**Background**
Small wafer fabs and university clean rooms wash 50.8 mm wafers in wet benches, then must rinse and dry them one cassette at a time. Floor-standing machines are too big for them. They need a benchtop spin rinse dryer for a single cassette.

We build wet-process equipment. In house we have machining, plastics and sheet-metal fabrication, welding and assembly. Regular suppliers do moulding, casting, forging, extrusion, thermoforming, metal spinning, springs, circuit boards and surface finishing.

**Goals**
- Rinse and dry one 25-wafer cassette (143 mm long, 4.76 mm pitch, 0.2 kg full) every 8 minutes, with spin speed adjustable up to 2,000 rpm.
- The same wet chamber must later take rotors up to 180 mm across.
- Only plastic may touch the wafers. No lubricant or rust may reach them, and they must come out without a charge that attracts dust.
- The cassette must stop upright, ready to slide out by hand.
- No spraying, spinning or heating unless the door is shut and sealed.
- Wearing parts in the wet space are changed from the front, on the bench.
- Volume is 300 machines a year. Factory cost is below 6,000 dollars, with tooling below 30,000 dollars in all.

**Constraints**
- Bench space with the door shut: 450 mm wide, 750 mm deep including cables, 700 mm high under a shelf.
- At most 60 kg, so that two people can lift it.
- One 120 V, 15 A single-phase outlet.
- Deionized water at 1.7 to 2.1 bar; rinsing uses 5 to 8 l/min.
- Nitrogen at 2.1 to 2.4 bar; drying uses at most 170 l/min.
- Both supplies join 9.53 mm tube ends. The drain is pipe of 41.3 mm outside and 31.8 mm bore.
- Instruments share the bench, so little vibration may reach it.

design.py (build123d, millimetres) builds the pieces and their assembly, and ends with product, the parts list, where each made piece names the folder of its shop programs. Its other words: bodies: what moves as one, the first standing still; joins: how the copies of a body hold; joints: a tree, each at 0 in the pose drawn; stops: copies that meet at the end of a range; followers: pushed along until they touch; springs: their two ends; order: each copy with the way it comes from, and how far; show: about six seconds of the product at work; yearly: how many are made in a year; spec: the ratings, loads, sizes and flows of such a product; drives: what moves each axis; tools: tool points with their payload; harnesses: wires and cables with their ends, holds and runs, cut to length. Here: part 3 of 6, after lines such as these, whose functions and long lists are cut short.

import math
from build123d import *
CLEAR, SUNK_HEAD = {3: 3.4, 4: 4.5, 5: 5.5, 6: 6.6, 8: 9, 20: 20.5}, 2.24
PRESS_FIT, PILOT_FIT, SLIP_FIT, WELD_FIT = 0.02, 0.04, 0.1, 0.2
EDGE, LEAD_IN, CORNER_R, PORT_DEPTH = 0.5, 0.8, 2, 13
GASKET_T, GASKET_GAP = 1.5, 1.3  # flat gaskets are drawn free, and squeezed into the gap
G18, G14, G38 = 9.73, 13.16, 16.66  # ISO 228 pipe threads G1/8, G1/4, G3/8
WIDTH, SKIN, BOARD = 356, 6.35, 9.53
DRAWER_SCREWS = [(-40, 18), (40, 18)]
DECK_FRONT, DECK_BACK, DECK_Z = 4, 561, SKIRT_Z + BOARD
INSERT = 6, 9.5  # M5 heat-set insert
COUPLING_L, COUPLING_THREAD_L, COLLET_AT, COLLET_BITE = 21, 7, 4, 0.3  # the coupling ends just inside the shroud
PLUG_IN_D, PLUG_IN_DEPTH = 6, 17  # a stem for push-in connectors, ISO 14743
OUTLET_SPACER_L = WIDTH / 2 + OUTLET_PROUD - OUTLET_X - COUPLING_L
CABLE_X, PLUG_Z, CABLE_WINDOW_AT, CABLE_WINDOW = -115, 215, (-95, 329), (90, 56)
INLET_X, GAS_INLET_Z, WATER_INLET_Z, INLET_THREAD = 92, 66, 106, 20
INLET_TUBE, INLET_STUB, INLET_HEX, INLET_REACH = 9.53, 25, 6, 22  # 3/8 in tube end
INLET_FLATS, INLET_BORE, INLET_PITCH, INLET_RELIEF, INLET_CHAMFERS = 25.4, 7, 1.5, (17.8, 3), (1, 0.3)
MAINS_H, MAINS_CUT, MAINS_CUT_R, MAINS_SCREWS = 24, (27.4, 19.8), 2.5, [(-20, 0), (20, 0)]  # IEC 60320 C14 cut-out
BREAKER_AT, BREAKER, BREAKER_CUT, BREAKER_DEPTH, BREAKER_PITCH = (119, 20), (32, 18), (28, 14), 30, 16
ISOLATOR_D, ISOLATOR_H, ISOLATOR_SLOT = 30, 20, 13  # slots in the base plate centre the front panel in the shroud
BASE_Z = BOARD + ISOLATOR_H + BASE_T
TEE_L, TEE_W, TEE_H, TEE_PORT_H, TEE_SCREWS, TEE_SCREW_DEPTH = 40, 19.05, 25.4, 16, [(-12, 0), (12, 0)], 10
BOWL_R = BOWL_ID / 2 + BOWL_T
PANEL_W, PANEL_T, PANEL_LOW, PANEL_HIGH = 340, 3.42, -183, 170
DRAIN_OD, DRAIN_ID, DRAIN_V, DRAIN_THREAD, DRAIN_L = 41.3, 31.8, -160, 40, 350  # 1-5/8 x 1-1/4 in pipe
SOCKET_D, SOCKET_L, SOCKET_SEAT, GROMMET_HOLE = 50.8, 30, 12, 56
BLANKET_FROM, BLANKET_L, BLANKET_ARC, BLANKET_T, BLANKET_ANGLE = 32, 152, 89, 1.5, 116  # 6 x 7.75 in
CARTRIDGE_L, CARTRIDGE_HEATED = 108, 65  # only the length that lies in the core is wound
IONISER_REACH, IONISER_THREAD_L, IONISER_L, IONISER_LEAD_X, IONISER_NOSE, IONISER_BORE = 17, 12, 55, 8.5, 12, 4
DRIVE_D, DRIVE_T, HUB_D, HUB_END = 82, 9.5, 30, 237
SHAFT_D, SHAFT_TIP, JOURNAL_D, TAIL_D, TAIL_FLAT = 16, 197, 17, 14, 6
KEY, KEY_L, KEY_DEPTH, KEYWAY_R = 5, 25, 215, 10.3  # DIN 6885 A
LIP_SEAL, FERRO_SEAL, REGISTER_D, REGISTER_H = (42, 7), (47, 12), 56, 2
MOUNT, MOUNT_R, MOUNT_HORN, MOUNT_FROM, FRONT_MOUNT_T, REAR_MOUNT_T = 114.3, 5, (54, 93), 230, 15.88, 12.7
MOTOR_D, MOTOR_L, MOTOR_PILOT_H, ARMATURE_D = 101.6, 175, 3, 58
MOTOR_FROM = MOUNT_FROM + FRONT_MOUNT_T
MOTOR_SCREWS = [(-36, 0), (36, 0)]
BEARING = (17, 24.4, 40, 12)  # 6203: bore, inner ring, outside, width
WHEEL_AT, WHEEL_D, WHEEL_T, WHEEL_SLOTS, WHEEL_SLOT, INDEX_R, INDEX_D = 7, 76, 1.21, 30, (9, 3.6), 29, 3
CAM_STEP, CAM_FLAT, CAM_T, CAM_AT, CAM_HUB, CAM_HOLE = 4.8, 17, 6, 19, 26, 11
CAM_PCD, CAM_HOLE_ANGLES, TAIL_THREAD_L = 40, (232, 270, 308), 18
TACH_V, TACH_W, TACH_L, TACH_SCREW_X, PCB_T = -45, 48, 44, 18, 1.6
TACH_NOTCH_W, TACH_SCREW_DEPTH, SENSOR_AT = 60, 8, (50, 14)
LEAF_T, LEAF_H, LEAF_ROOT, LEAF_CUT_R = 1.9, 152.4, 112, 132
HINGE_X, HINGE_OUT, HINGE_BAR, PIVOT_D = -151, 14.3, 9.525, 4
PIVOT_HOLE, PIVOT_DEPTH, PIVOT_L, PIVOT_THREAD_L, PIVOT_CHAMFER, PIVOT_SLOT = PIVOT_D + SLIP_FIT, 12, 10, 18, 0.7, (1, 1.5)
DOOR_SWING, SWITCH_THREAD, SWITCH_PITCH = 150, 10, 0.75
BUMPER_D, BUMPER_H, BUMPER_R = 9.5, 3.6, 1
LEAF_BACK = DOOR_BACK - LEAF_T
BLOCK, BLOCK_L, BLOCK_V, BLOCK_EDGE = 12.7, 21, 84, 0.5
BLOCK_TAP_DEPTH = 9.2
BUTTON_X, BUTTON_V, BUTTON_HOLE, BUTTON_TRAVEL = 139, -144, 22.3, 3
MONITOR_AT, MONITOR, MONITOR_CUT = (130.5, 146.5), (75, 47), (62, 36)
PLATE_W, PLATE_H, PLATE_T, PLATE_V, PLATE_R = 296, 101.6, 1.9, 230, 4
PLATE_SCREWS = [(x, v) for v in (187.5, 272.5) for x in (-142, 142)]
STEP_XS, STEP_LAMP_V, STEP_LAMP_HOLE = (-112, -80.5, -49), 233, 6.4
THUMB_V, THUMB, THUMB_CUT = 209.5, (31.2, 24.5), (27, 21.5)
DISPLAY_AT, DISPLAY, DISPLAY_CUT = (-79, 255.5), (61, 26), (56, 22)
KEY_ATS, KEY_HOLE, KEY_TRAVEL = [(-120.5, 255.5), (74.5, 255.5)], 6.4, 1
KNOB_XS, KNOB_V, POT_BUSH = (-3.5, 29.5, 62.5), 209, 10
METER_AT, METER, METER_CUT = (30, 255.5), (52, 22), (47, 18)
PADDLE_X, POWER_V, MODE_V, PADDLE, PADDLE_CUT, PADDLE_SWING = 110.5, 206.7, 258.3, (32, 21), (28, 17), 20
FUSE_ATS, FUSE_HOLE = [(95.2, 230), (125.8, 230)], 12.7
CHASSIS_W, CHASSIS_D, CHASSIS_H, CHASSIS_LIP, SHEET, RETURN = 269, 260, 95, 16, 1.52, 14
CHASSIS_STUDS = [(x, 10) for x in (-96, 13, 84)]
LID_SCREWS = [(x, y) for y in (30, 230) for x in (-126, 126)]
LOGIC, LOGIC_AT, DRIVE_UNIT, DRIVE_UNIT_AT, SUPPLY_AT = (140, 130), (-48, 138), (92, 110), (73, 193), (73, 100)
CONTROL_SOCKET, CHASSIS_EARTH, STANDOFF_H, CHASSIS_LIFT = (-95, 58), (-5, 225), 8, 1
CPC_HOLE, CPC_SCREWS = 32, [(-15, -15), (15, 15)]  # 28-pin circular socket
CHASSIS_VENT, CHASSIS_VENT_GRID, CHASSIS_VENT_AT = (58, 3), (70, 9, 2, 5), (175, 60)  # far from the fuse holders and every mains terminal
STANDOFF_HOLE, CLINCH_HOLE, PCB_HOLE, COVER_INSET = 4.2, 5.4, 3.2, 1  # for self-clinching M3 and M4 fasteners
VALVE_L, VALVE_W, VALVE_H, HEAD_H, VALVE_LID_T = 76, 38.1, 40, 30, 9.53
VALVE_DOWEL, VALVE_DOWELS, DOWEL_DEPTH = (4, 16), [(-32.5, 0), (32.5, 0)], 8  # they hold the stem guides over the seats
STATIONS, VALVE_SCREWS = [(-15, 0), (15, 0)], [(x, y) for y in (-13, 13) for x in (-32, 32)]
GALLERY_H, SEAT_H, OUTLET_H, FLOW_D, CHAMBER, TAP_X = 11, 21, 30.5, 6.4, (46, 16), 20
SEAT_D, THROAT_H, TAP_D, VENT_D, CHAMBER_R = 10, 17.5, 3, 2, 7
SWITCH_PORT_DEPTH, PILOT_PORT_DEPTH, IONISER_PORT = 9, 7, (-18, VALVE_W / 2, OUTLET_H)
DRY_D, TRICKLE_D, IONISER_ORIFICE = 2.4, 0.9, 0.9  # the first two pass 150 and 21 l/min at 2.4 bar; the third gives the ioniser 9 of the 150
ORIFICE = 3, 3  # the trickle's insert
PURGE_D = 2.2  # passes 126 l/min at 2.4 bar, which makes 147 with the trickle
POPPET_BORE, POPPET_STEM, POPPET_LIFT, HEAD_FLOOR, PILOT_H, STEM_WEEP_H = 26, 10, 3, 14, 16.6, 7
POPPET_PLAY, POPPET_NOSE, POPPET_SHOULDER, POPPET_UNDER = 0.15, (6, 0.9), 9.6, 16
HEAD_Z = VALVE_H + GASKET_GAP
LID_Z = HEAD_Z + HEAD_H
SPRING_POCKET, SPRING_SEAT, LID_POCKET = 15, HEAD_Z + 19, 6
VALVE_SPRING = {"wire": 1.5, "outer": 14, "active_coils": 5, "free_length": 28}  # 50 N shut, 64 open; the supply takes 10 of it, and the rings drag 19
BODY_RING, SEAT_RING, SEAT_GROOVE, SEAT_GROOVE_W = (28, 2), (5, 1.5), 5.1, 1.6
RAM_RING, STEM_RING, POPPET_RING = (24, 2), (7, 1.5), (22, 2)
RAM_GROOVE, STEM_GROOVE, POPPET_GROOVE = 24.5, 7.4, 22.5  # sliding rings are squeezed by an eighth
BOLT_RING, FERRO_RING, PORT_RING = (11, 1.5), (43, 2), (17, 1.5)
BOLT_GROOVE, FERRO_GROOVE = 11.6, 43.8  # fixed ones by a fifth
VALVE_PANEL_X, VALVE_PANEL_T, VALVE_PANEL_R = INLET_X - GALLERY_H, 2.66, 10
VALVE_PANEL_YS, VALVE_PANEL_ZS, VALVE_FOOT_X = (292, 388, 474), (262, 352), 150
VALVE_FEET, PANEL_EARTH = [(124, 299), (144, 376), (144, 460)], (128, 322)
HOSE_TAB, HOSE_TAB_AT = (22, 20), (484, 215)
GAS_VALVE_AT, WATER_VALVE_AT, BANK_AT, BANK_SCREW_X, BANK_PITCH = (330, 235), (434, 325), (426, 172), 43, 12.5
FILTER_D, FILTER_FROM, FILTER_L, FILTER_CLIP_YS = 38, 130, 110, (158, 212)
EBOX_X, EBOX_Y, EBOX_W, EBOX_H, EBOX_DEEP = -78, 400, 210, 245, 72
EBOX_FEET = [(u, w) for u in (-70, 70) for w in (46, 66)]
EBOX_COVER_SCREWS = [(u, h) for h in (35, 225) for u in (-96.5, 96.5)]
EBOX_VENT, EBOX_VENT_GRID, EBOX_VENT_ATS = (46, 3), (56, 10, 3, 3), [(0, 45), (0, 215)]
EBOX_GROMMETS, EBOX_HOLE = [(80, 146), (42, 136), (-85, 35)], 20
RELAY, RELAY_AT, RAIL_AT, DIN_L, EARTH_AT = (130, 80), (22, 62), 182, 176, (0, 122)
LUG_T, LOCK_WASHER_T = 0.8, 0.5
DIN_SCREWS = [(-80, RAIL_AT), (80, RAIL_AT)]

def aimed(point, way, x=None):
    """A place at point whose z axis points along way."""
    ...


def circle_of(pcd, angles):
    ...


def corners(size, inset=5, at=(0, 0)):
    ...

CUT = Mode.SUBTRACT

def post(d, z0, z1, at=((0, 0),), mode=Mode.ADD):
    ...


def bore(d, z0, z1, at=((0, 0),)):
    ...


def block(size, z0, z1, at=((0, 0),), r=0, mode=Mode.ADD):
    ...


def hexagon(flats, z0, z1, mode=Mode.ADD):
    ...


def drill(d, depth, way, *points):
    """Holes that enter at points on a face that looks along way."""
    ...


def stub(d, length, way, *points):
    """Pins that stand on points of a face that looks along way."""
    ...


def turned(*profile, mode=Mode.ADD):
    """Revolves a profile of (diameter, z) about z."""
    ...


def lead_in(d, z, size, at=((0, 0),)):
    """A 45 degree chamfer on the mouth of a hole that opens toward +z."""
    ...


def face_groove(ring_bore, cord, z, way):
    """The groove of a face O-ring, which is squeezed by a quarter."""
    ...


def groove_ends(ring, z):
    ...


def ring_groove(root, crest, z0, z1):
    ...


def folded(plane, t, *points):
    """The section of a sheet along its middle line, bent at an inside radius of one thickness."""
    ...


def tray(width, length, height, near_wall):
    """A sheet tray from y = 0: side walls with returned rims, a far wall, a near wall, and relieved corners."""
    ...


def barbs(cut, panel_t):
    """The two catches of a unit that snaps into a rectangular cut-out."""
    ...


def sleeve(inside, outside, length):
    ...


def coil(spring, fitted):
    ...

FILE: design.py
def make_hinge_bar():
    with BuildPart() as bar:
        Box(HINGE_BAR, HINGE_BAR, LEAF_H)
        for s in (-1, 1):
            bore(PIVOT_HOLE, s * LEAF_H / 2, s * (LEAF_H / 2 - PIVOT_DEPTH))
    return bar.part


def hinge_block(hole):
    with BuildPart() as lug:
        block((BLOCK, BLOCK), 0, BLOCK_L)
        chamfer(lug.edges().group_by(Axis.Z)[-1], BLOCK_EDGE)
        bore(5, 0, BLOCK_TAP_DEPTH)
        drill(hole, BLOCK, (0, 1, 0), (0, BLOCK / 2, HINGE_OUT))
    return lug.part


def make_upper_hinge_block():
    return hinge_block(PIVOT_D - PRESS_FIT)


def make_lower_hinge_block():
    return hinge_block(6)


def make_pivot_screw():
    """The door stands on its shoulder, so turning it sets the door's height."""
    with BuildPart() as pivot:
        turned((0, -PIVOT_THREAD_L), (6 - 2 * PIVOT_CHAMFER, -PIVOT_THREAD_L), (6, PIVOT_CHAMFER - PIVOT_THREAD_L), (6, 0), (PIVOT_D, 0),
               (PIVOT_D, PIVOT_L - EDGE), (PIVOT_D - 2 * EDGE, PIVOT_L), (0, PIVOT_L))
        block((6, PIVOT_SLOT[0]), -PIVOT_THREAD_L, PIVOT_SLOT[1] - PIVOT_THREAD_L, mode=CUT)
    return pivot.part


# ---------------------------------------------------------------- valves and services


def valve_block(seat_bores):
    """Two seats under one chamber with a common outlet, and a port in each end."""
    block((VALVE_L, VALVE_W), 0, VALVE_H)
    block(CHAMBER, SEAT_H, VALVE_H, r=CHAMBER_R, mode=CUT)
    bore(CLEAR[5], 0, VALVE_H, VALVE_SCREWS)
    bore(VALVE_DOWEL[0] + SLIP_FIT, VALVE_H - DOWEL_DEPTH, VALVE_H, VALVE_DOWELS)
    drill(G14, VALVE_W / 2, (0, 1, 0), (0, VALVE_W / 2, OUTLET_H))
    for (x, y), d in zip(STATIONS, seat_bores):
        side = math.copysign(1, x)
        drill(G14, PORT_DEPTH, (side, 0, 0), (side * VALVE_L / 2, 0, GALLERY_H))
        bore(d, GALLERY_H, SEAT_H, [(x, y)])
    bore(FLOW_D, THROAT_H, SEAT_H, STATIONS)
    lead_in(0, SEAT_H, SEAT_D / 2, STATIONS)


def make_water_valve_body():
    """Purge gas enters at one end and water at the other. The narrow bore under the purge seat meters the gas."""
    with BuildPart() as body:
        valve_block((PURGE_D, FLOW_D))
        for x, _ in STATIONS:
            side = math.copysign(1, x)
            drill(FLOW_D, VALVE_L / 2 - abs(x) + 4, (side, 0, 0), (side * VALVE_L / 2, 0, GALLERY_H))
    return body.part

def make_gas_valve_body():
    """The supply runs right through; one seat passes the drying gas, the other the trickle through a pressed-in orifice."""
    with BuildPart() as body:
        valve_block((DRY_D, ORIFICE[0] - PRESS_FIT))
        drill(FLOW_D, VALVE_L, (1, 0, 0), (VALVE_L / 2, 0, GALLERY_H))
        switch_ports = (-TAP_X, -VALVE_W / 2, GALLERY_H), (0, -VALVE_W / 2, OUTLET_H)
        pilot_port = (TAP_X, -VALVE_W / 2, GALLERY_H)
        drill(G18, SWITCH_PORT_DEPTH, (0, -1, 0), *switch_ports)
        drill(5, PILOT_PORT_DEPTH, (0, -1, 0), pilot_port)
        drill(TAP_D, VALVE_W / 2, (0, -1, 0), *switch_ports, pilot_port)
        drill(5, PILOT_PORT_DEPTH, (0, 1, 0), IONISER_PORT)
        drill(TAP_D, VALVE_W / 2, (0, 1, 0), IONISER_PORT)
    return body.part


def make_valve_gasket():
    with BuildPart() as gasket:
        block((VALVE_L, VALVE_W), 0, GASKET_T)
        block(CHAMBER, 0, GASKET_T, r=CHAMBER_R, mode=CUT)
        bore(CLEAR[5], 0, GASKET_T, VALVE_SCREWS)
        bore(CLEAR[4], 0, GASKET_T, VALVE_DOWELS)
    return gasket.part


def make_valve_head():
    """Pilot gas enters under each piston and lifts it. A weep hole between each stem's two O-rings parts it from the process."""
    ports = [(x, VALVE_W / 2, PILOT_H) for x, _ in STATIONS]
    with BuildPart() as head:
        block((VALVE_L, VALVE_W), 0, HEAD_H)
        bore(POPPET_STEM, 0, HEAD_H, STATIONS)
        bore(POPPET_BORE, HEAD_FLOOR, HEAD_H, STATIONS)
        bore(CLEAR[5], 0, HEAD_H, VALVE_SCREWS)
        bore(VALVE_DOWEL[0] - PRESS_FIT, 0, HEAD_H, VALVE_DOWELS)
        drill(5, VALVE_W / 2, (0, 1, 0), *ports)
        drill(VENT_D, VALVE_W / 2, (0, 1, 0), *[(x, y, STEM_WEEP_H) for x, y, _ in ports])
        lead_in(POPPET_BORE, HEAD_H, LEAD_IN, STATIONS)
        lead_in(POPPET_STEM, HEAD_FLOOR, LEAD_IN, STATIONS)
    return head.part


def make_valve_lid():
    with BuildPart() as lid:
        block((VALVE_L, VALVE_W), 0, VALVE_LID_T)
        bore(SPRING_POCKET, 0, LID_POCKET, STATIONS)
        bore(VENT_D, 0, VALVE_LID_T, STATIONS)
        bore(CLEAR[5], 0, VALVE_LID_T, VALVE_SCREWS)
    return lid.part


STEM_RING_ZS, PISTON_RING_Z = (HEAD_Z + 2, HEAD_Z + 9.2), HEAD_Z + 21.5
STEM_GROOVES, POPPET_GROOVE_ZS = [groove_ends(STEM_RING, z) for z in STEM_RING_ZS], groove_ends(POPPET_RING, PISTON_RING_Z)
SHOULDER_Z = SEAT_H - (SEAT_D - POPPET_SHOULDER) / 2
SEAT_GROOVE_ZS = SHOULDER_Z - SEAT_GROOVE_W, SHOULDER_Z


def make_poppet():
    """An O-ring behind its nose seals on the seat's cone; the bevelled shoulder lands when the ring is squeezed by a seventh."""
    stem, head, under, top = POPPET_STEM - SLIP_FIT, POPPET_BORE - POPPET_PLAY, HEAD_Z + POPPET_UNDER, LID_Z - POPPET_LIFT
    nose, tip = POPPET_NOSE[0], SEAT_GROOVE_ZS[0] - POPPET_NOSE[1]
    with BuildPart() as poppet:
        turned((0, tip), (nose, tip), (nose, SHOULDER_Z), (POPPET_SHOULDER, SHOULDER_Z), (stem, SEAT_H + (stem - SEAT_D) / 2), (stem, under),
               (head, under), (head, top), (0, top))
        ring_groove(SEAT_GROOVE, nose, *SEAT_GROOVE_ZS)
        for ends in STEM_GROOVES:
            ring_groove(STEM_GROOVE, stem, *ends)
        ring_groove(POPPET_GROOVE, head, *POPPET_GROOVE_ZS)
        bore(SPRING_POCKET, SPRING_SEAT, top)
    return poppet.part


def make_valve_spring():
    return coil(VALVE_SPRING, LID_Z + LID_POCKET - SPRING_SEAT)


def make_valve_panel():
    (front, step, back), (low, high), mid = VALVE_PANEL_YS, VALVE_PANEL_ZS, VALVE_PANEL_T / 2
    with BuildPart() as panel:
        section = folded(Plane.YZ.offset(front), VALVE_PANEL_T, (high, -mid), (DECK_Z + mid, -mid), (DECK_Z + mid, VALVE_FOOT_X - VALVE_PANEL_X))
        extrude(section, back - front, dir=(1, 0, 0))
        block((2 * (step - front), 2 * (high - low)), -VALVE_PANEL_T, 0, [(front, high)], VALVE_PANEL_R, CUT)
        block((HOSE_TAB[0] + 2 * CORNER_R, HOSE_TAB[1]), -VALVE_PANEL_T, 0, [(HOSE_TAB_AT[0] - CORNER_R, HOSE_TAB_AT[1])], CORNER_R)
        bore(CLEAR[5], -VALVE_PANEL_T, 0, [(y + a, z + b) for y, z in (GAS_VALVE_AT, WATER_VALVE_AT) for a, b in VALVE_SCREWS])
        bore(CLEAR[4], -VALVE_PANEL_T, 0, [(BANK_AT[0] + s * BANK_SCREW_X, BANK_AT[1]) for s in (-1, 1)])
        drill(CLEAR[5], VALVE_PANEL_T, (0, -1, 0), *[(y, DECK_Z, x - VALVE_PANEL_X) for x, y in VALVE_FEET])
    return panel.part


TEE_ENDS = [((s * TEE_L / 2, 0, TEE_PORT_H), (s, 0, 0)) for s in (-1, 1)]
TEE_BRANCH = 0, TEE_W / 2, TEE_PORT_H


def make_seal_tee():
    """Hangs under the bowl's bracket. The door seal's gas runs through it, past the seal's pressure switch."""
    with BuildPart() as tee:
        block((TEE_L, TEE_W), 0, TEE_H)
        bore(4, 0, TEE_SCREW_DEPTH, TEE_SCREWS)
        for port, way in TEE_ENDS:
            drill(5, PILOT_PORT_DEPTH, way, port)
            drill(TAP_D, TEE_L / 2, way, port)
        drill(G18, TEE_W / 2 + TAP_D, (0, 1, 0), TEE_BRANCH)
    return tee.part


def make_inlet():
    """A bulkhead with a 3/8 in tube end outside and G1/4 inside."""
    (neck, relief), (start, edge), end = INLET_RELIEF, INLET_CHAMFERS, INLET_HEX + INLET_STUB
    with BuildPart() as inlet:
        hexagon(INLET_FLATS, 0, INLET_HEX)
        turned((0, -INLET_REACH), (INLET_THREAD - 2 * start, -INLET_REACH), (INLET_THREAD, start - INLET_REACH), (INLET_THREAD, -relief),
               (neck, -relief), (neck, 0), (0, 0))
        turned((0, INLET_HEX), (INLET_TUBE, INLET_HEX), (INLET_TUBE, end - edge), (INLET_TUBE - 2 * edge, end), (0, end))
        bore(INLET_BORE, -INLET_REACH, end)
        bore(G14, -INLET_REACH, PORT_DEPTH - INLET_REACH)
    return inlet.part


# ---------------------------------------------------------------- controller and electric box


def make_controller_plate():
    with BuildPart() as plate:
        block((PLATE_W, PLATE_H), -PLATE_T, 0, [(0, PLATE_V)], PLATE_R)
        bore(CLEAR[4], -PLATE_T, 0, PLATE_SCREWS)
        bore(STEP_LAMP_HOLE, -PLATE_T, 0, [(x, STEP_LAMP_V) for x in STEP_XS])
        bore(KEY_HOLE, -PLATE_T, 0, KEY_ATS)
        bore(POT_BUSH + 2 * SLIP_FIT, -PLATE_T, 0, [(x, KNOB_V) for x in KNOB_XS])
        bore(FUSE_HOLE, -PLATE_T, 0, FUSE_ATS)
        block(THUMB_CUT, -PLATE_T, 0, [(x, THUMB_V) for x in STEP_XS], mode=CUT)
        block(DISPLAY_CUT, -PLATE_T, 0, [DISPLAY_AT], mode=CUT)
        block(METER_CUT, -PLATE_T, 0, [METER_AT], mode=CUT)
        block(PADDLE_CUT, -PLATE_T, 0, [(PADDLE_X, POWER_V), (PADDLE_X, MODE_V)], mode=CUT)
    return plate.part


SUPPLY_EARS = [(-36, 0), (36, 0)]
CHASSIS_STANDOFFS = corners(LOGIC, at=LOGIC_AT) + corners(DRIVE_UNIT, at=DRIVE_UNIT_AT) + [(SUPPLY_AT[0] + x, SUPPLY_AT[1] + y) for x, y in SUPPLY_EARS]
CHASSIS_REAR_SCREWS = [(CONTROL_SOCKET[0] - x, CONTROL_SOCKET[1] + z) for x, z in CPC_SCREWS] + [(x, z - CHASSIS_LIFT) for x, z in DRAWER_SCREWS]


def make_controller_chassis():
    x, z = CONTROL_SOCKET
    with BuildPart() as chassis:
        tray(CHASSIS_W, CHASSIS_D, CHASSIS_H, CHASSIS_LIP)
        bore(STANDOFF_HOLE, 0, SHEET, CHASSIS_STANDOFFS)
        bore(4, 0, SHEET, [CHASSIS_EARTH])
        bore(STANDOFF_HOLE, CHASSIS_H - SHEET, CHASSIS_H, LID_SCREWS)
        drill(CLEAR[3], SHEET, (0, -1, 0), *[(a, 0, b) for a, b in CHASSIS_STUDS])
        drill(CPC_HOLE, SHEET, (0, 1, 0), (x, CHASSIS_D, z))
        drill(STANDOFF_HOLE, SHEET, (0, 1, 0), *[(a, CHASSIS_D, b) for a, b in CHASSIS_REAR_SCREWS])
        with BuildSketch(Plane.YZ):
            with Locations(CHASSIS_VENT_AT), GridLocations(*CHASSIS_VENT_GRID):
                SlotOverall(*CHASSIS_VENT)
        extrude(amount=CHASSIS_W / 2, both=True, mode=CUT)
    return chassis.part


def make_controller_lid():
    with BuildPart() as lid:
        block((CHASSIS_W - 2 * COVER_INSET, CHASSIS_D - COVER_INSET), 0, SHEET, [(0, (CHASSIS_D + COVER_INSET) / 2)], CORNER_R)
        bore(CLEAR[3], 0, SHEET, LID_SCREWS)
    return lid.part


EBOX_SOCKET = (-EBOX_W / 2, PLUG_Z - DECK_Z, EBOX_X - CABLE_X)
EBOX_MAINS = aimed((-EBOX_W / 2, MAINS_H, EBOX_X - CABLE_X), (-1, 0, 0), (0, 0, 1))
EBOX_BREAKER = aimed((-EBOX_W / 2, *BREAKER_AT), (-1, 0, 0), (0, 1, 0))
EBOX_FRONT_HOLES = [(EBOX_W / 2, h, 38) for h in (122, 32)]


def make_electric_box():
    u, h, w = EBOX_SOCKET
    with BuildPart() as box:
        tray(EBOX_W, EBOX_H, EBOX_DEEP, EBOX_DEEP)
        bore(STANDOFF_HOLE, 0, SHEET, corners(RELAY, at=RELAY_AT))
        bore(CLINCH_HOLE, 0, SHEET, DIN_SCREWS)
        bore(4, 0, SHEET, [EARTH_AT])
        bore(EBOX_HOLE, 0, SHEET, EBOX_GROMMETS)
        bore(STANDOFF_HOLE, EBOX_DEEP - SHEET, EBOX_DEEP, EBOX_COVER_SCREWS)
        drill(CLEAR[5], SHEET, (0, -1, 0), *[(a, 0, b) for a, b in EBOX_FEET])
        drill(EBOX_HOLE, SHEET, (1, 0, 0), *EBOX_FRONT_HOLES)
        drill(CPC_HOLE, SHEET, (-1, 0, 0), EBOX_SOCKET)
        drill(STANDOFF_HOLE, SHEET, (-1, 0, 0), *[(u, h + b, w + a) for a, b in CPC_SCREWS])
        drill(STANDOFF_HOLE, SHEET, (-1, 0, 0), *[(u, MAINS_H, w + a) for a, _ in MAINS_SCREWS])
        with BuildSketch(Plane(EBOX_MAINS)):
            RectangleRounded(*MAINS_CUT, MAINS_CUT_R)
        with BuildSketch(Plane(EBOX_BREAKER)):
            Rectangle(*BREAKER_CUT)
        extrude(amount=-SHEET, mode=CUT)
    return box.part


def make_electric_cover():
    with BuildPart() as cover:
        block((EBOX_W, EBOX_H - COVER_INSET), 0, SHEET, [(0, (EBOX_H + COVER_INSET) / 2)], CORNER_R)
        bore(CLEAR[3], 0, SHEET, EBOX_COVER_SCREWS)
        with BuildSketch():
            with Locations(*EBOX_VENT_ATS), GridLocations(*EBOX_VENT_GRID):
                SlotOverall(*EBOX_VENT)
        extrude(amount=SHEET, mode=CUT)
    return cover.part


def bare_board(size, holes):
    with BuildPart() as board:
        block(size, 0, PCB_T)
        bore(PCB_HOLE, 0, PCB_T, holes)
    return board.part


def make_logic_board():
    return bare_board(LOGIC, corners(LOGIC))


def make_relay_board():
    return bare_board(RELAY, corners(RELAY))


TACH_SCREW_Y = (REAR_MOUNT_T - TACH_L) / 2 - 1
TACH_SENSOR_Y = TACH_SCREW_Y + REAR_MOUNT_T / 2 + WHEEL_AT + WHEEL_T / 2


def make_tachometer_board():
    return bare_board((TACH_W, TACH_L), [(s * TACH_SCREW_X, TACH_SCREW_Y) for s in (-1, 1)])


# ---------------------------------------------------------------- standard parts

KEY_SIZE = {3: 2.5, 4: 3, 5: 4, 6: 5, 8: 6}
SMALL_KEY = {3: 2, 4: 2.5, 5: 3, 6: 4, 8: 5}


def shank(d, length):
    tip = min(0.12 * d, 0.6)
    return (0, -length), (d - 2 * tip, -length), (d, tip - length)


def make_cap_screw(d, length):
    head = {3: 5.5, 4: 7, 5: 8.5, 6: 10, 8: 13}[d]
    with BuildPart() as screw:
        turned(*shank(d, length), (d, 0), (head, 0), (head, 0.9 * d), (0.9 * head, d), (0, d))
        hexagon(KEY_SIZE[d], 0.45 * d, d, CUT)
    return screw.part


def make_hex_bolt(d, length, flats, height):
    with BuildPart() as bolt:
        turned(*shank(d, length), (d, 0), (0, 0))
        hexagon(flats, 0, height)
    return bolt.part


def make_button_screw(d, length):
    with BuildPart() as screw:
        turned(*shank(d, length), (d, 0), (0, 0))
        with BuildSketch(Plane.XZ):
            with BuildLine():
                Polyline((0.39 * d, 0.55 * d), (0, 0.55 * d), (0, 0), (0.95 * d, 0), (0.95 * d, 0.08 * d))
                RadiusArc((0.39 * d, 0.55 * d), (0.95 * d, 0.08 * d), d)
            make_face()
        revolve(axis=Axis.Z)
        hexagon(SMALL_KEY[d], 0.22 * d, d, CUT)
    return screw.part


def make_sunk_screw(d, length):
    with BuildPart() as screw:
        turned(*shank(d, length), (d, -0.62 * d), (2.24 * d, 0), (0, 0))
        hexagon(SMALL_KEY[d], -0.44 * d, 0, CUT)
    return screw.part


def make_pan_screw(d, length):
    head, high = {3: (5.6, 2.4), 4: (8, 3.1), 5: (9.5, 3.7)}[d]
    with BuildPart() as screw:
        turned(*shank(d, length), (d, 0), (head, 0), (head, high), (0, high))
        fillet(screw.edges().filter_by(GeomType.CIRCLE).sort_by(Axis.Z)[-1], 0.55 * high)
        block((d, 0.2 * d), 0.4 * high, high, mode=CUT)
        block((0.2 * d, d), 0.4 * high, high, mode=CUT)
    return screw.part


def make_set_screw(d, length):
    with BuildPart() as screw:
        turned(*shank(d, length), (d, 0), (0, 0))
        hexagon(d / 2, -0.39 * length, 0, CUT)
    return screw.part


def make_nut(d, flats, height):
    with BuildPart() as nut:
        hexagon(flats, 0, height)
        bore(d, 0, height)
    return nut.part


def make_locknut(d, flats, height, overall):
    """ISO 10511, with a nylon ring in its collar."""
    with BuildPart() as nut:
        hexagon(flats, 0, height)
        post(0.94 * flats, height, overall)
        chamfer(nut.edges().sort_by(Axis.Z)[-1], 0.07 * flats)
        bore(d, 0, overall)
    return nut.part


def make_insert():
    with BuildPart() as insert:
        post(INSERT[0], -INSERT[1], 0)
        bore(5, -INSERT[1], 0)
    return insert.part


def make_dowel(d, length):
    with BuildPart() as pin:
        post(d, 0, length)
        chamfer(pin.edges().filter_by(GeomType.CIRCLE), 0.1 * d)
    return pin.part


def make_stud(d, length):
    with BuildPart() as stud:
        post(d, 0, length)
        chamfer(stud.edges().sort_by(Axis.Z)[-1], 0.12 * d)
    return stud.part


def make_lock_washer():
    """DIN 6798 A."""
    with BuildPart() as washer:
        with BuildSketch():
            Circle(4)
            Circle(4.3 / 2, mode=CUT)
            with PolarLocations(4, 11):
                Rectangle(2, 0.4, mode=CUT)
        extrude(amount=LOCK_WASHER_T)
    return washer.part


def make_clinch_nut(d, hole, outside, height):
    with BuildPart() as nut:
        turned((d, -0.9), (hole, -0.9), (hole, 0), (outside, 0), (outside, height), (d, height))
    return nut.part


def make_o_ring(inside, cord):
    with BuildPart() as ring:
        Torus((inside + cord) / 2, cord / 2)
    return ring.part


def make_inner_ring(size):
    return sleeve(size[0], size[1], size[3])


def make_outer_ring(size):
    return sleeve(size[1] + 0.1, size[2], size[3])


def make_key():
    with BuildPart() as key:
        with BuildSketch(Plane.XZ):
            SlotOverall(KEY_L, KEY, rotation=90)
        extrude(amount=-KEY)
    return key.part


def make_grommet(hole, wall, inside, flange, lip=2):
    with BuildPart() as grommet:
        turned((inside, -lip), (flange, -lip), (flange, 0), (hole, 0), (hole, wall), (flange, wall), (flange, wall + lip), (inside, wall + lip))
    return grommet.part


def make_drain_grommet():
    with BuildPart() as grommet:
        add(make_grommet(GROMMET_HOLE, BOARD, GROMMET_HOLE - 7, GROMMET_HOLE + 6))
        post(GROMMET_HOLE - 7, BOARD / 2 - 1, BOARD / 2 + 1)
        bore(DRAIN_OD - 1.5, 0, BOARD)
    return grommet.part


def make_door_stop():
    with BuildPart() as foot:
        turned((0, 0), (10, 0), (8.4, -3), (0, -3))
    return foot.part


def make_hinge_bumper():
    with BuildPart() as bumper:
        post(BUMPER_D, 0, BUMPER_H)
        fillet(bumper.edges().sort_by(Axis.Z)[-1], BUMPER_R)
    return bumper.part


def make_isolator():
    with BuildPart() as bobbin:
        post(ISOLATOR_D, 0, ISOLATOR_H)
        bore(8, 0, 8.5)
        bore(8, ISOLATOR_H - 8.5, ISOLATOR_H)
    return bobbin.part


# ---------------------------------------------------------------- bought units

BEARING_ATS = (-MOTOR_PILOT_H, MOTOR_L + MOTOR_PILOT_H - BEARING[3])
KEY_V = SHAFT_D / 2 - 3


def make_motor_case():
    with BuildPart() as case:
        post(MOTOR_D, 0, MOTOR_L)
        chamfer(case.edges().filter_by(GeomType.CIRCLE), 2)
        post(REGISTER_D - PILOT_FIT, -MOTOR_PILOT_H, MOTOR_L + MOTOR_PILOT_H)
        for s in (-1, 1):
            stub(20, 7, (0, s, 0), (0, s * (MOTOR_D / 2 - 2), MOTOR_L - 28))
        bore(BEARING[1] + 4, 0, MOTOR_L)
        bore(ARMATURE_D + 2, 18, MOTOR_L - 16)
        for z in BEARING_ATS:
            bore(BEARING[2], z, z + BEARING[3])
        bore(5, MOTOR_L - 12, MOTOR_L, MOTOR_SCREWS)
    return case.part


def make_motor_shaft():
    tip, (front, rear), wide = SHAFT_TIP - MOTOR_FROM, BEARING_ATS, BEARING[3]
    nut = MOTOR_L + REAR_MOUNT_T + CAM_AT + CAM_T / 2
    with BuildPart() as shaft:
        turned((0, tip), (SHAFT_D - 2, tip), (SHAFT_D - 0.02, tip + 1), (SHAFT_D - 0.02, front + 0.5), (JOURNAL_D, front + 0.5), (JOURNAL_D, front + wide),
               (22, front + wide), (22, 24), (ARMATURE_D, 24), (ARMATURE_D, MOTOR_L - 46), (36, MOTOR_L - 42), (36, MOTOR_L - 19), (22, MOTOR_L - 19),
               (22, rear), (JOURNAL_D, rear), (JOURNAL_D, rear + wide - 0.5), (TAIL_D - 0.02, rear + wide - 0.5),
               (TAIL_D - 0.02, nut - 2), (12, nut - 2), (12, nut - 2 + TAIL_THREAD_L), (0, nut - 2 + TAIL_THREAD_L))
        bore(6, tip, tip + 18)
        with Locations((0, KEY_V, KEY_DEPTH - MOTOR_FROM)):
            add(make_key(), mode=CUT)
        block((TAIL_D, 2), MOTOR_L + REAR_MOUNT_T + WHEEL_AT - 2, nut - 2, [(0, -TAIL_FLAT - 1)], mode=CUT)
    return shaft.part


def make_bowl_seal():
    """Its PTFE lip points into the bowl and needs no lubricant; the cup in front of it drains forward."""
    outside, wide = LIP_SEAL
    with BuildPart() as seal:
        turned((outside, 0), (outside, wide), (HUB_D + 2, wide), (HUB_D + 2, 5), (HUB_D, 3), (HUB_D, 1), (HUB_D + 1.6, 1), (HUB_D + 1.6, 2.7),
               (HUB_D + 5, 4.4), (outside - 4, 0))
    return seal.part


def make_ferrofluid_seal():
    """A ring magnet between two pole rings, which hold the fluid against the hub; an O-ring seals and grips its outside."""
    (outside, length), pole = FERRO_SEAL, 3
    with BuildPart() as seal:
        add(sleeve(HUB_D + 0.2, outside, length))
        bore(HUB_D + 4, pole, length - pole)
        ring_groove(FERRO_GROOVE, outside, *groove_ends(FERRO_RING, length / 2))
    return seal.part


def tabs(z, pitch, at=(0, 0), length=-7):
    """Two blade terminals."""
    block((0.8, 2.8 if pitch < 8 else 4.8), min(z, z + length), max(z, z + length), [(at[0] + s * pitch / 2, at[1]) for s in (-1, 1)])


def make_blanket(thermostats):
    with BuildPart() as pad:
        with BuildSketch(Plane.XZ.rotated((0, 0, -BLANKET_ARC / 2))):
            with Locations((BOWL_R, 0)):
                Rectangle(BLANKET_T, BLANKET_L, align=Align.MIN)
        revolve(axis=Axis.Z, revolution_arc=BLANKET_ARC)
        block((5, 20), BLANKET_L - 18, BLANKET_L, [(BOWL_R + 3, 0)])
        if thermostats:
            stub(18, 9, (1, 0, 0), *[(BOWL_R + 0.5, 0, z) for z in (50, 100)])
    return pad.part


def port_head(height):
    """The hexagon of a G3/8 stud end, ISO 1179, with the groove for its O-ring."""
    hexagon(22, 0, height)
    face_groove(*PORT_RING, 0, 1)


def make_cartridge_heater():
    with BuildPart() as heater:
        turned((0, -CARTRIDGE_L), (9.5, -CARTRIDGE_L), (9.5, -11), (G38, -11), (G38, 0), (9.5, 0), (9.5, 16), (0, 16))
        port_head(7)
    return heater.part


def make_thermostat():
    with BuildPart() as switch:
        turned((0, -5), (4, -5), (4, 0), (15, 0), (15, 12), (0, 12))
        hexagon(16, 0, 3)
        tabs(12, 10, length=7)
    return switch.part


def make_ioniser():
    """Nitrogen enters at the top, passes the emitter in the body, and leaves by a short nose that points down and so drains into the bowl."""
    tip, neck = -IONISER_REACH, -IONISER_THREAD_L
    with BuildPart() as unit:
        turned((0, tip), (IONISER_NOSE - 2, tip), (IONISER_NOSE, tip + 1), (IONISER_NOSE, neck), (G38, neck), (G38, 0), (20, 0), (20, 8), (25, 8),
               (25, IONISER_L), (0, IONISER_L))
        port_head(8)
        bore(IONISER_BORE, tip, IONISER_L / 2)
        bore(TAP_D, 0, IONISER_L)
        bore(5, IONISER_L - PILOT_PORT_DEPTH, IONISER_L)
    return unit.part


def make_probe():
    with BuildPart() as probe:
        turned((0, -60), (11, -60), (11, -12), (G38, -12), (G38, 0), (20, 0), (20, 26), (8, 26), (8, 32), (0, 32))
        port_head(7)
    return probe.part


def make_tachometer_sensor():
    with BuildPart() as fork:
        block((6, 12.5), 0, 11)
        block((6, 3.2), 3, 11, mode=CUT)
    return fork.part


def make_upright_sensor():
    gap = WHEEL_AT + WHEEL_T / 2
    with BuildPart() as fork:
        block((28, 7), 0, 14, [(INDEX_R + 11, 0)])
        block((30, 7), gap - 1.6, gap + 1.6, [(INDEX_R - 3, 0)], mode=CUT)
        block((8, 16), 0, 3, [(SENSOR_AT[0], SENSOR_AT[1] - 4)])
        bore(3.2, 0, 3, [SENSOR_AT])
    return fork.part


FITTING_L, ELBOW_H, ELBOW_L, PILOT_L, PILOT_ELBOW_H, BARB_L, BARB_THREAD_L = 24, 14, 26, 13, 8, 8.5, 10
PURGE_SPLAY = 80  # both ends of the purge tube point outward, so that it is a bow that can be sprung into them


def make_fitting():
    with BuildPart() as fitting:
        turned((FLOW_D, -9), (G14, -9), (G14, 0), (14, 0), (14, 8), (17, 8), (17, FITTING_L - 2), (13, FITTING_L), (FLOW_D, FITTING_L))
        hexagon(17, 0, 6)
        bore(FLOW_D, 0, 6)
    return fitting.part


def make_elbow():
    """An adjustable stud end, ISO 1179-3: it is aimed, and then its locknut presses the O-ring onto the port."""
    with BuildPart() as elbow:
        post(G14, -9, ELBOW_H)
        hexagon(17, 0, 4)
        block((15, 15), ELBOW_H - 8.5, ELBOW_H + 7.5, r=2)
        stub(13, 10, (1, 0, 0), (0, 0, ELBOW_H))
        stub(17, ELBOW_L - 10, (1, 0, 0), (10, 0, ELBOW_H))
        bore(FLOW_D + 0.6, -9, ELBOW_H + 4)
        drill(FLOW_D, ELBOW_L, (1, 0, 0), (ELBOW_L, 0, ELBOW_H))
    return elbow.part


def make_pilot_fitting(passage=2.5):
    with BuildPart() as fitting:
        post(5, -4, 0)
        hexagon(8, 0, 5)
        post(7.8, 5, PILOT_L)
        bore(passage, -4, PILOT_L)
    return fitting.part


def make_pilot_elbow(thread=5, flats=8, reach=4):
    with BuildPart() as elbow:
        post(thread, -reach, 0)
        hexagon(flats, 0, 3)
        block((7.4, 7.4), 3, PILOT_ELBOW_H + 4, r=1.5)
        stub(7, PILOT_L, (1, 0, 0), (0, 0, PILOT_ELBOW_H))
        bore(2.8, -reach, PILOT_ELBOW_H + 2)
        drill(2.5, PILOT_L, (1, 0, 0), (PILOT_L, 0, PILOT_ELBOW_H))
    return elbow.part


def make_door_barb():
    """The 3 x 1.6 tube goes over a ridged nipple, and a union nut clamps it there."""
    with BuildPart() as barb:
        post(5, -BARB_THREAD_L, 3)
        hexagon(7, 0, 2.5)
        hexagon(6, 3, BARB_L)
        turned((1.9, 3.5), (3, 3.5), (3, BARB_L), (1.6, BARB_L), (2.3, BARB_L - 2), (1.9, BARB_L - 2), mode=CUT)
        bore(1.2, -BARB_THREAD_L, BARB_L)
    return barb.part


def make_ioniser_fitting():
    """The orifice in its stud meters the ioniser's share of the gas."""
    with BuildPart() as fitting:
        add(make_pilot_fitting())
        post(5, -4, -2)
        bore(IONISER_ORIFICE, -4, -2)
    return fitting.part


def make_outlet_coupling():
    """Its collet grips the outlet's stem, and its valve, which isn't drawn, shuts when the stem is out."""
    floor, teeth, bite = COUPLING_L - PLUG_IN_DEPTH, COUPLING_L - COLLET_AT, PLUG_IN_D - 2 * COLLET_BITE
    with BuildPart() as coupling:
        turned((0, -COUPLING_THREAD_L), (G18, -COUPLING_THREAD_L), (G18, 0), (12, 0), (12, COUPLING_L - 3), (8, COUPLING_L - 3), (8, COUPLING_L - 1.5),
               (11.5, COUPLING_L - 1.5), (11.5, COUPLING_L), (0, COUPLING_L))
        hexagon(13, 0, 6)
        bore(4, -COUPLING_THREAD_L, COUPLING_L)
        turned((0, floor), (PLUG_IN_D, floor), (PLUG_IN_D, teeth), (bite, teeth), (PLUG_IN_D, teeth + 1), (PLUG_IN_D, COUPLING_L), (0, COUPLING_L), mode=CUT)
    return coupling.part


def make_gun_outlet():
    """A tube fitting with its cap screwed on. Its spacer, pressed in, frees the stem from the coupling, and both come out through the shroud."""
    tip, teeth = -OUTLET_SPACER_L - PLUG_IN_DEPTH, -OUTLET_SPACER_L - COLLET_AT
    with BuildPart() as outlet:
        turned(*shank(PLUG_IN_D, -tip), (PLUG_IN_D, 0), (8, 0), (8, 10.5), (0, 10.5))
        ring_groove(PLUG_IN_D - 2 * COLLET_BITE, PLUG_IN_D, teeth, teeth + 1.5)
        hexagon(11, 0, 4.5)
        hexagon(11, 10.5, 17)
        post(9.5, 17, 18)
        bore(3, tip, 14)
    return outlet.part


def make_filter():
    with BuildPart() as housing:
        turned((G14, 0), (22, 0), (22, 12), (FILTER_D, 18), (FILTER_D, FILTER_L - 18), (22, FILTER_L - 12), (22, FILTER_L), (G14, FILTER_L))
    return housing.part

def make_filter_clip():
    high = GAS_INLET_Z - BASE_Z
    with BuildPart() as clip:
        with BuildSketch(Plane.XZ):
            Rectangle(22, high, align=(Align.CENTER, Align.MIN))
            with Locations((0, high)):
                Circle(FILTER_D / 2 + 2.5)
                Circle(FILTER_D / 2, mode=CUT)
                Rectangle(FILTER_D - 1.2, FILTER_D, align=(Align.CENTER, Align.MIN), mode=CUT)
        extrude(amount=7, both=True)
        bore(CLEAR[4], 0, high)
        bore(9, 3, high)
    return clip.part


TIE_MOUNT_H, TIE_MOUNT_T, TIE_MOUNT_HOLE = 4.5, 1.5, (0, 9)


def tie_bridge():
    block((9, 5), TIE_MOUNT_T, TIE_MOUNT_H)
    block((5, 5), TIE_MOUNT_T, TIE_MOUNT_H - 1.2, mode=CUT)


def make_tie_mount():
    with BuildPart() as mount:
        block((10, 17), 0, TIE_MOUNT_T, [(0, 5)], 1)
        tie_bridge()
        bore(CLEAR[3], 0, TIE_MOUNT_T, [TIE_MOUNT_HOLE])
    return mount.part


def make_tie_pad():
    with BuildPart() as pad:
        block((13, 13), 0, TIE_MOUNT_T, r=1)
        tie_bridge()
    return pad.part


def make_pressure_switch():
    with BuildPart() as switch:
        turned((0, -7), (G18, -7), (G18, 0), (16, 0), (16, 7), (19, 7), (19, 28), (0, 28))
        hexagon(17, 0, 7)
        tabs(28, 10, length=7)
    return switch.part


BANK_L, BANK_W, BANK_H, COIL_TOP, BANK_COVER_T = 96, 26, 18, 46, 7
BANK_PORTS = [((k - 2.5) * BANK_PITCH, BANK_W / 2, BANK_H / 2) for k in range(6)]
BANK_FEEDS = [(-BANK_L / 2, y, BANK_H / 2) for y in (8, -8)]


def make_solenoid_bank():
    with BuildPart() as bank:
        block((BANK_L, BANK_W), 0, BANK_H)
        block((BANK_PITCH - 1, BANK_W), BANK_H, COIL_TOP, [(x, 0) for x, _, _ in BANK_PORTS], 1)
        block((6 * BANK_PITCH, BANK_W - 4), COIL_TOP, COIL_TOP + BANK_COVER_T)
        bore(CLEAR[4], 0, BANK_H, [(s * BANK_SCREW_X, 0) for s in (-1, 1)])
        drill(5, 6, (0, 1, 0), *BANK_PORTS)
        drill(5, 6, (-1, 0, 0), *BANK_FEEDS)
    return bank.part


def snap_barrel(panel_t, hole, rim):
    """The body of a lamp or key that snaps into a round hole."""
    turned((0, -18), (hole - 0.1, -18), (hole - 0.1, -panel_t - 5), (hole + 0.8, -panel_t), (hole - 0.1, -panel_t), (hole - 0.1, 0), (rim, 0), (rim, 1.5), (0, 1.5))
    tabs(-18, 3.5)


def make_lamp(panel_t, hole, rim, lens, height):
    with BuildPart() as lamp:
        snap_barrel(panel_t, hole, rim)
        post(lens, 0, height)
        fillet(lamp.edges().filter_by(GeomType.CIRCLE).sort_by(Axis.Z)[-1], 1.5)
    return lamp.part


def make_push_key():
    with BuildPart() as body:
        snap_barrel(PLATE_T, KEY_HOLE, 8)
        bore(3.1, -4, 1.5)
        bore(4.4, -5 - KEY_TRAVEL, -4)
    return body.part


def make_key_cap():
    with BuildPart() as cap:
        turned((0, -5), (4.2, -5), (4.2, -4), (3, -4), (3, 1.5 + KEY_TRAVEL), (6.5, 1.5 + KEY_TRAVEL), (6.5, 4.5), (0, 4.5))
        fillet(cap.edges().filter_by(GeomType.CIRCLE).sort_by(Axis.Z)[-1], 1)
    return cap.part


def make_button_body():
    with BuildPart() as body:
        turned((0, -40), (21, -40), (21, -18), (22, -18), (22, 0), (27.5, 0), (27.5, 4.5), (25.5, 6), (21.4, 6), (21.4, 0),
               (8.1, 0), (8.1, -8), (11.4, -8), (11.4, -10 - BUTTON_TRAVEL), (0, -10 - BUTTON_TRAVEL))
        tabs(-40, 10)
    return body.part


def make_button_cap():
    with BuildPart() as cap:
        turned((0, -10), (11, -10), (11, -8), (8, -8), (8, 3.5), (21, 3.5), (21, 7.5), (0, 7.5))
        fillet(cap.edges().filter_by(GeomType.CIRCLE).sort_by(Axis.Z)[-1], 1.5)
    return cap.part


def make_door_switch():
    with BuildPart() as switch:
        turned((0, -34), (14, -34), (14, -PANEL_T), (SWITCH_THREAD, -PANEL_T), (SWITCH_THREAD, 0), (4.1, 0), (4.1, -8), (7, -8), (7, -14), (0, -14))
        tabs(-34, 6)
    return switch.part


def make_switch_plunger():
    with BuildPart() as plunger:
        turned((0, -12), (6.6, -12), (6.6, -10), (4, -10), (4, LEAF_BACK), (0, LEAF_BACK))
        fillet(plunger.edges().filter_by(GeomType.CIRCLE).sort_by(Axis.Z)[-1], 1)
    return plunger.part


def snap_case(cut, depth, panel_t):
    block((cut[0] - 0.2, cut[1] - 0.2), -depth, 0)
    barbs(cut, panel_t)


MONITOR_LENS, MONITOR_LENS_AT = (33, 13), (-10.5, 7)


def make_monitor():
    with BuildPart() as monitor:
        block(MONITOR, 0, 6, r=3.5)
        fillet(monitor.edges().group_by(Axis.Z)[-1], 1)
        block((61, 17.5), 4.5, 6, [(0.5, MONITOR_LENS_AT[1])], 1.5, CUT)
        block(MONITOR_LENS, 3.5, 6, [MONITOR_LENS_AT], mode=CUT)
        block((17.5, 11.5), 6, 7.5, [(-19.5, -10.5), (20.5, -10.5)], 1.5)
        snap_case(MONITOR_CUT, 70, PANEL_T)
    return monitor.part


def make_monitor_lens():
    with BuildPart() as lens:
        block(MONITOR_LENS, 3.5, 4.7, [MONITOR_LENS_AT])
    return lens.part


def make_display():
    with BuildPart() as display:
        block(DISPLAY, 0, 4)
        block((DISPLAY[0] - 14, DISPLAY[1] - 12), 1, 4, mode=CUT)
        chamfer(display.edges().group_by(Axis.Z)[-1], 1.5)
        snap_case(DISPLAY_CUT, 30, PLATE_T)
    return display.part


def make_thumbwheel():
    digits = (-7.6, 0, 7.6)
    with BuildPart() as switch:
        block(THUMB, 0, 3)
        block((4.6, 7.5), 2, 3, [(x, 0) for x in digits], mode=CUT)
        block((0.4, THUMB[1]), 2.6, 3, [(7.6 * k, 0) for k in (-1.5, -0.5, 0.5, 1.5)], mode=CUT)
        block((4, 2.6), 3, 5, [(x, y) for x in digits for y in (-8, 8)])
        snap_case(THUMB_CUT, 34, PLATE_T)
        block((20, PCB_T), -38, -34)
    return switch.part


def make_meter():
    """An edgewise movement with a curved, ticked scale."""
    radius, half = 90, (METER_CUT[0] - 3) / 2
    with BuildPart() as meter:
        with BuildSketch(Plane.XZ):
            with BuildLine():
                RadiusArc((-half, 0), (half, 0), radius)
                Line((half, 0), (-half, 0))
            make_face()
        extrude(amount=METER_CUT[1] / 2 - 1.5, both=True)
        for k in range(-7, 8):
            crest = math.sqrt(radius ** 2 - (2.4 * k) ** 2) - math.sqrt(radius ** 2 - half ** 2)
            block((0.5, 3 if (k + 7) % 5 else 6), crest - 0.4, 4, [(2.4 * k, 1)], mode=CUT)
        block((0.8, 11), 0, 1.6, [(-18.5, -1)])
        snap_case(METER_CUT, 42, PLATE_T)
        tabs(-42, 20)
    return meter.part


def make_meter_glass():
    with BuildPart() as glass:
        block(METER, 0, 4.5, r=1.5)
        chamfer(glass.edges().group_by(Axis.Z)[-1], 1)
        block((METER_CUT[0] - 2, METER_CUT[1] - 2), 0, 3.4, mode=CUT)
    return glass.part


def make_potentiometer():
    with BuildPart() as pot:
        turned((0, -PLATE_T - 14), (24, -PLATE_T - 14), (24, -PLATE_T), (POT_BUSH, -PLATE_T), (POT_BUSH, 5), (6.4, 5), (6.4, -8), (0, -8))
        block((2.5, 8), -PLATE_T - 5, -PLATE_T - 4.5, [(x, 13) for x in (-7, 0, 7)])
    return pot.part


def make_pot_shaft():
    with BuildPart() as shaft:
        post(6.35, -7.9, 14)
        block((6.35, 2), 6, 14, [(0, -3.4)], mode=CUT)
    return shaft.part


def make_knob():
    with BuildPart() as knob:
        turned((17.5, 1), (21, 1), (21, 3.5), (16, 6.5), (14.5, 16), (13, 17), (11.5, 17), (11.5, 16.5), (0, 16.5), (0, 6), (11, 6), (11, 3), (17.5, 3))
        add(make_pot_shaft(), mode=CUT)
        bore(2, 7, 17, circle_of(16.2, range(15, 360, 30)))
        block((1, 3.5), 3.2, 7, [(0, 9.5)], mode=CUT)
    return knob.part


PADDLE_PIVOT, PADDLE_DRUM = -9.5, (26, 14.6)


def make_switch_housing():
    with BuildPart() as housing:
        block(PADDLE, 0, 3, r=1)
        chamfer(housing.edges().group_by(Axis.Z)[-1], 0.8)
        snap_case(PADDLE_CUT, 30, PLATE_T)
        block((PADDLE_DRUM[0] + 0.4, PADDLE_DRUM[1] + 0.4), -23, 3, mode=CUT)
        drill(3.1, PADDLE_CUT[1] + 2, (0, 1, 0), (0, PADDLE_CUT[1] / 2 + 1, PADDLE_PIVOT))
        block((0.8, 4.8), -37, -30, [(x, 0) for x in (-9, 0, 9)])
    return housing.part


def make_switch_drum():
    with BuildPart() as drum:
        Cylinder(PADDLE_DRUM[0] / 2, PADDLE_DRUM[1], rotation=(90, 0, 0))
        Cylinder(1.5, PADDLE_CUT[1] - 0.3, rotation=(90, 0, 0))
    return drum.part


def make_switch_paddle():
    with BuildPart() as paddle:
        with BuildSketch(Plane.XZ):
            Polygon((-4, 11), (4, 11), (2.2, 22), (-2.2, 22), align=None)
            fillet(vertices().group_by(Axis.Y)[-1], 1.5)
            Circle(PADDLE_DRUM[0] / 2, mode=CUT)
        extrude(amount=PADDLE_DRUM[1] / 2 - 0.5, both=True)
    return paddle.part


def make_fuse_holder():
    with BuildPart() as holder:
        turned((0, -34), (10, -34), (10, -10), (12.5, -10), (12.5, 0), (16, 0), (16, 3), (14.5, 3.5), (14, 11), (12.5, 12), (0, 12))
        bore(1.4, 4.5, 12, circle_of(14.9, range(0, 360, 30)))
        tabs(-34, 6)
    return holder.part


DRIVE_TERMINALS = [(9 - DRIVE_UNIT[0] / 2, 9 * (k - 2.5), 21) for k in range(6)]  # speed, common, L, N, A+, A-
SUPPLY_TERMINALS = [(7.6 * (k - 2), -20.5, 18) for k in range(5)]  # +5 V, 0 V, earth, N, L


def make_motor_drive():
    with BuildPart() as drive:
        block(DRIVE_UNIT, 0, 3)
        block((3, DRIVE_UNIT[1] - 24), 3, 34, [(DRIVE_UNIT[0] / 2 - 1.5, 0)])
        block((DRIVE_UNIT[0] - 6, DRIVE_UNIT[1] - 24), 3, 9)
        block((10, 16), 9, 28, [(DRIVE_UNIT[0] / 2 - 8, y) for y in (-24, 0, 24)])
        block((10, 60), 9, 21, [(9 - DRIVE_UNIT[0] / 2, 0)])
        drill(2.6, 5, (0, 0, 1), *DRIVE_TERMINALS)
        post(16, 9, 32, [(8, -22), (8, 22)])
        bore(CLEAR[3], 0, 3, corners(DRIVE_UNIT))
    return drive.part


def make_logic_supply():
    with BuildPart() as supply:
        block((62, 51), 0, 28, r=1.5)
        block((62, 10), 18, 28, [(0, -20.5)], mode=CUT)
        drill(2.6, 5, (0, 0, 1), *SUPPLY_TERMINALS)
        block((80, 10), 0, 1.5)
        bore(CLEAR[3], 0, 1.5, SUPPLY_EARS)
    return supply.part


POWER_PINS = {1 + k: (4 * (k % 5 - 2), 10 - 4 * (k // 5), -15) for k in range(10)}
SIGNAL_PINS = {11 + k: (3.5 * (k % 6 - 2.5), -2 - 3.5 * (k // 6), -15) for k in range(18)}
CONTACTS, CONTACT_D = [(0.8 * x, 0.8 * y) for x, y, _ in (POWER_PINS | SIGNAL_PINS).values()], 1


def receptacle():
    block((38, 38), 0, 3, r=4)
    post(CPC_HOLE - 0.4, -12, 0)
    post(1.8, -15, -12, [pin[:2] for pin in (POWER_PINS | SIGNAL_PINS).values()])
    post(30, 3, 17)
    bore(25, 5, 17)
    bore(CLEAR[3], 0, 3, CPC_SCREWS)


def make_control_socket():
    """On the electric box. It is live when unplugged, so its contacts are sunk sleeves."""
    with BuildPart() as socket:
        receptacle()
        bore(CONTACT_D + SLIP_FIT, -2, 5, CONTACTS)
    return socket.part


def make_control_inlet():
    """On the controller, with pins."""
    with BuildPart() as inlet:
        receptacle()
        post(CONTACT_D, 5, 12, CONTACTS)
    return inlet.part


PLUG_L, PLUG_KNEE, PLUG_ARM = 62, 84, 30
PLUG_NOSE = (0, 6), (24.8, 6), (24.8, 17), (30, 17), (30, 7), (36, 7), (36, 25), (28, 25)


def make_control_plug():
    with BuildPart() as plug:
        turned(*PLUG_NOSE, (28, 42), (17, 52), (17, PLUG_L), (0, PLUG_L))
        bore(CONTACT_D + SLIP_FIT, 6, 13, CONTACTS)
    return plug.part
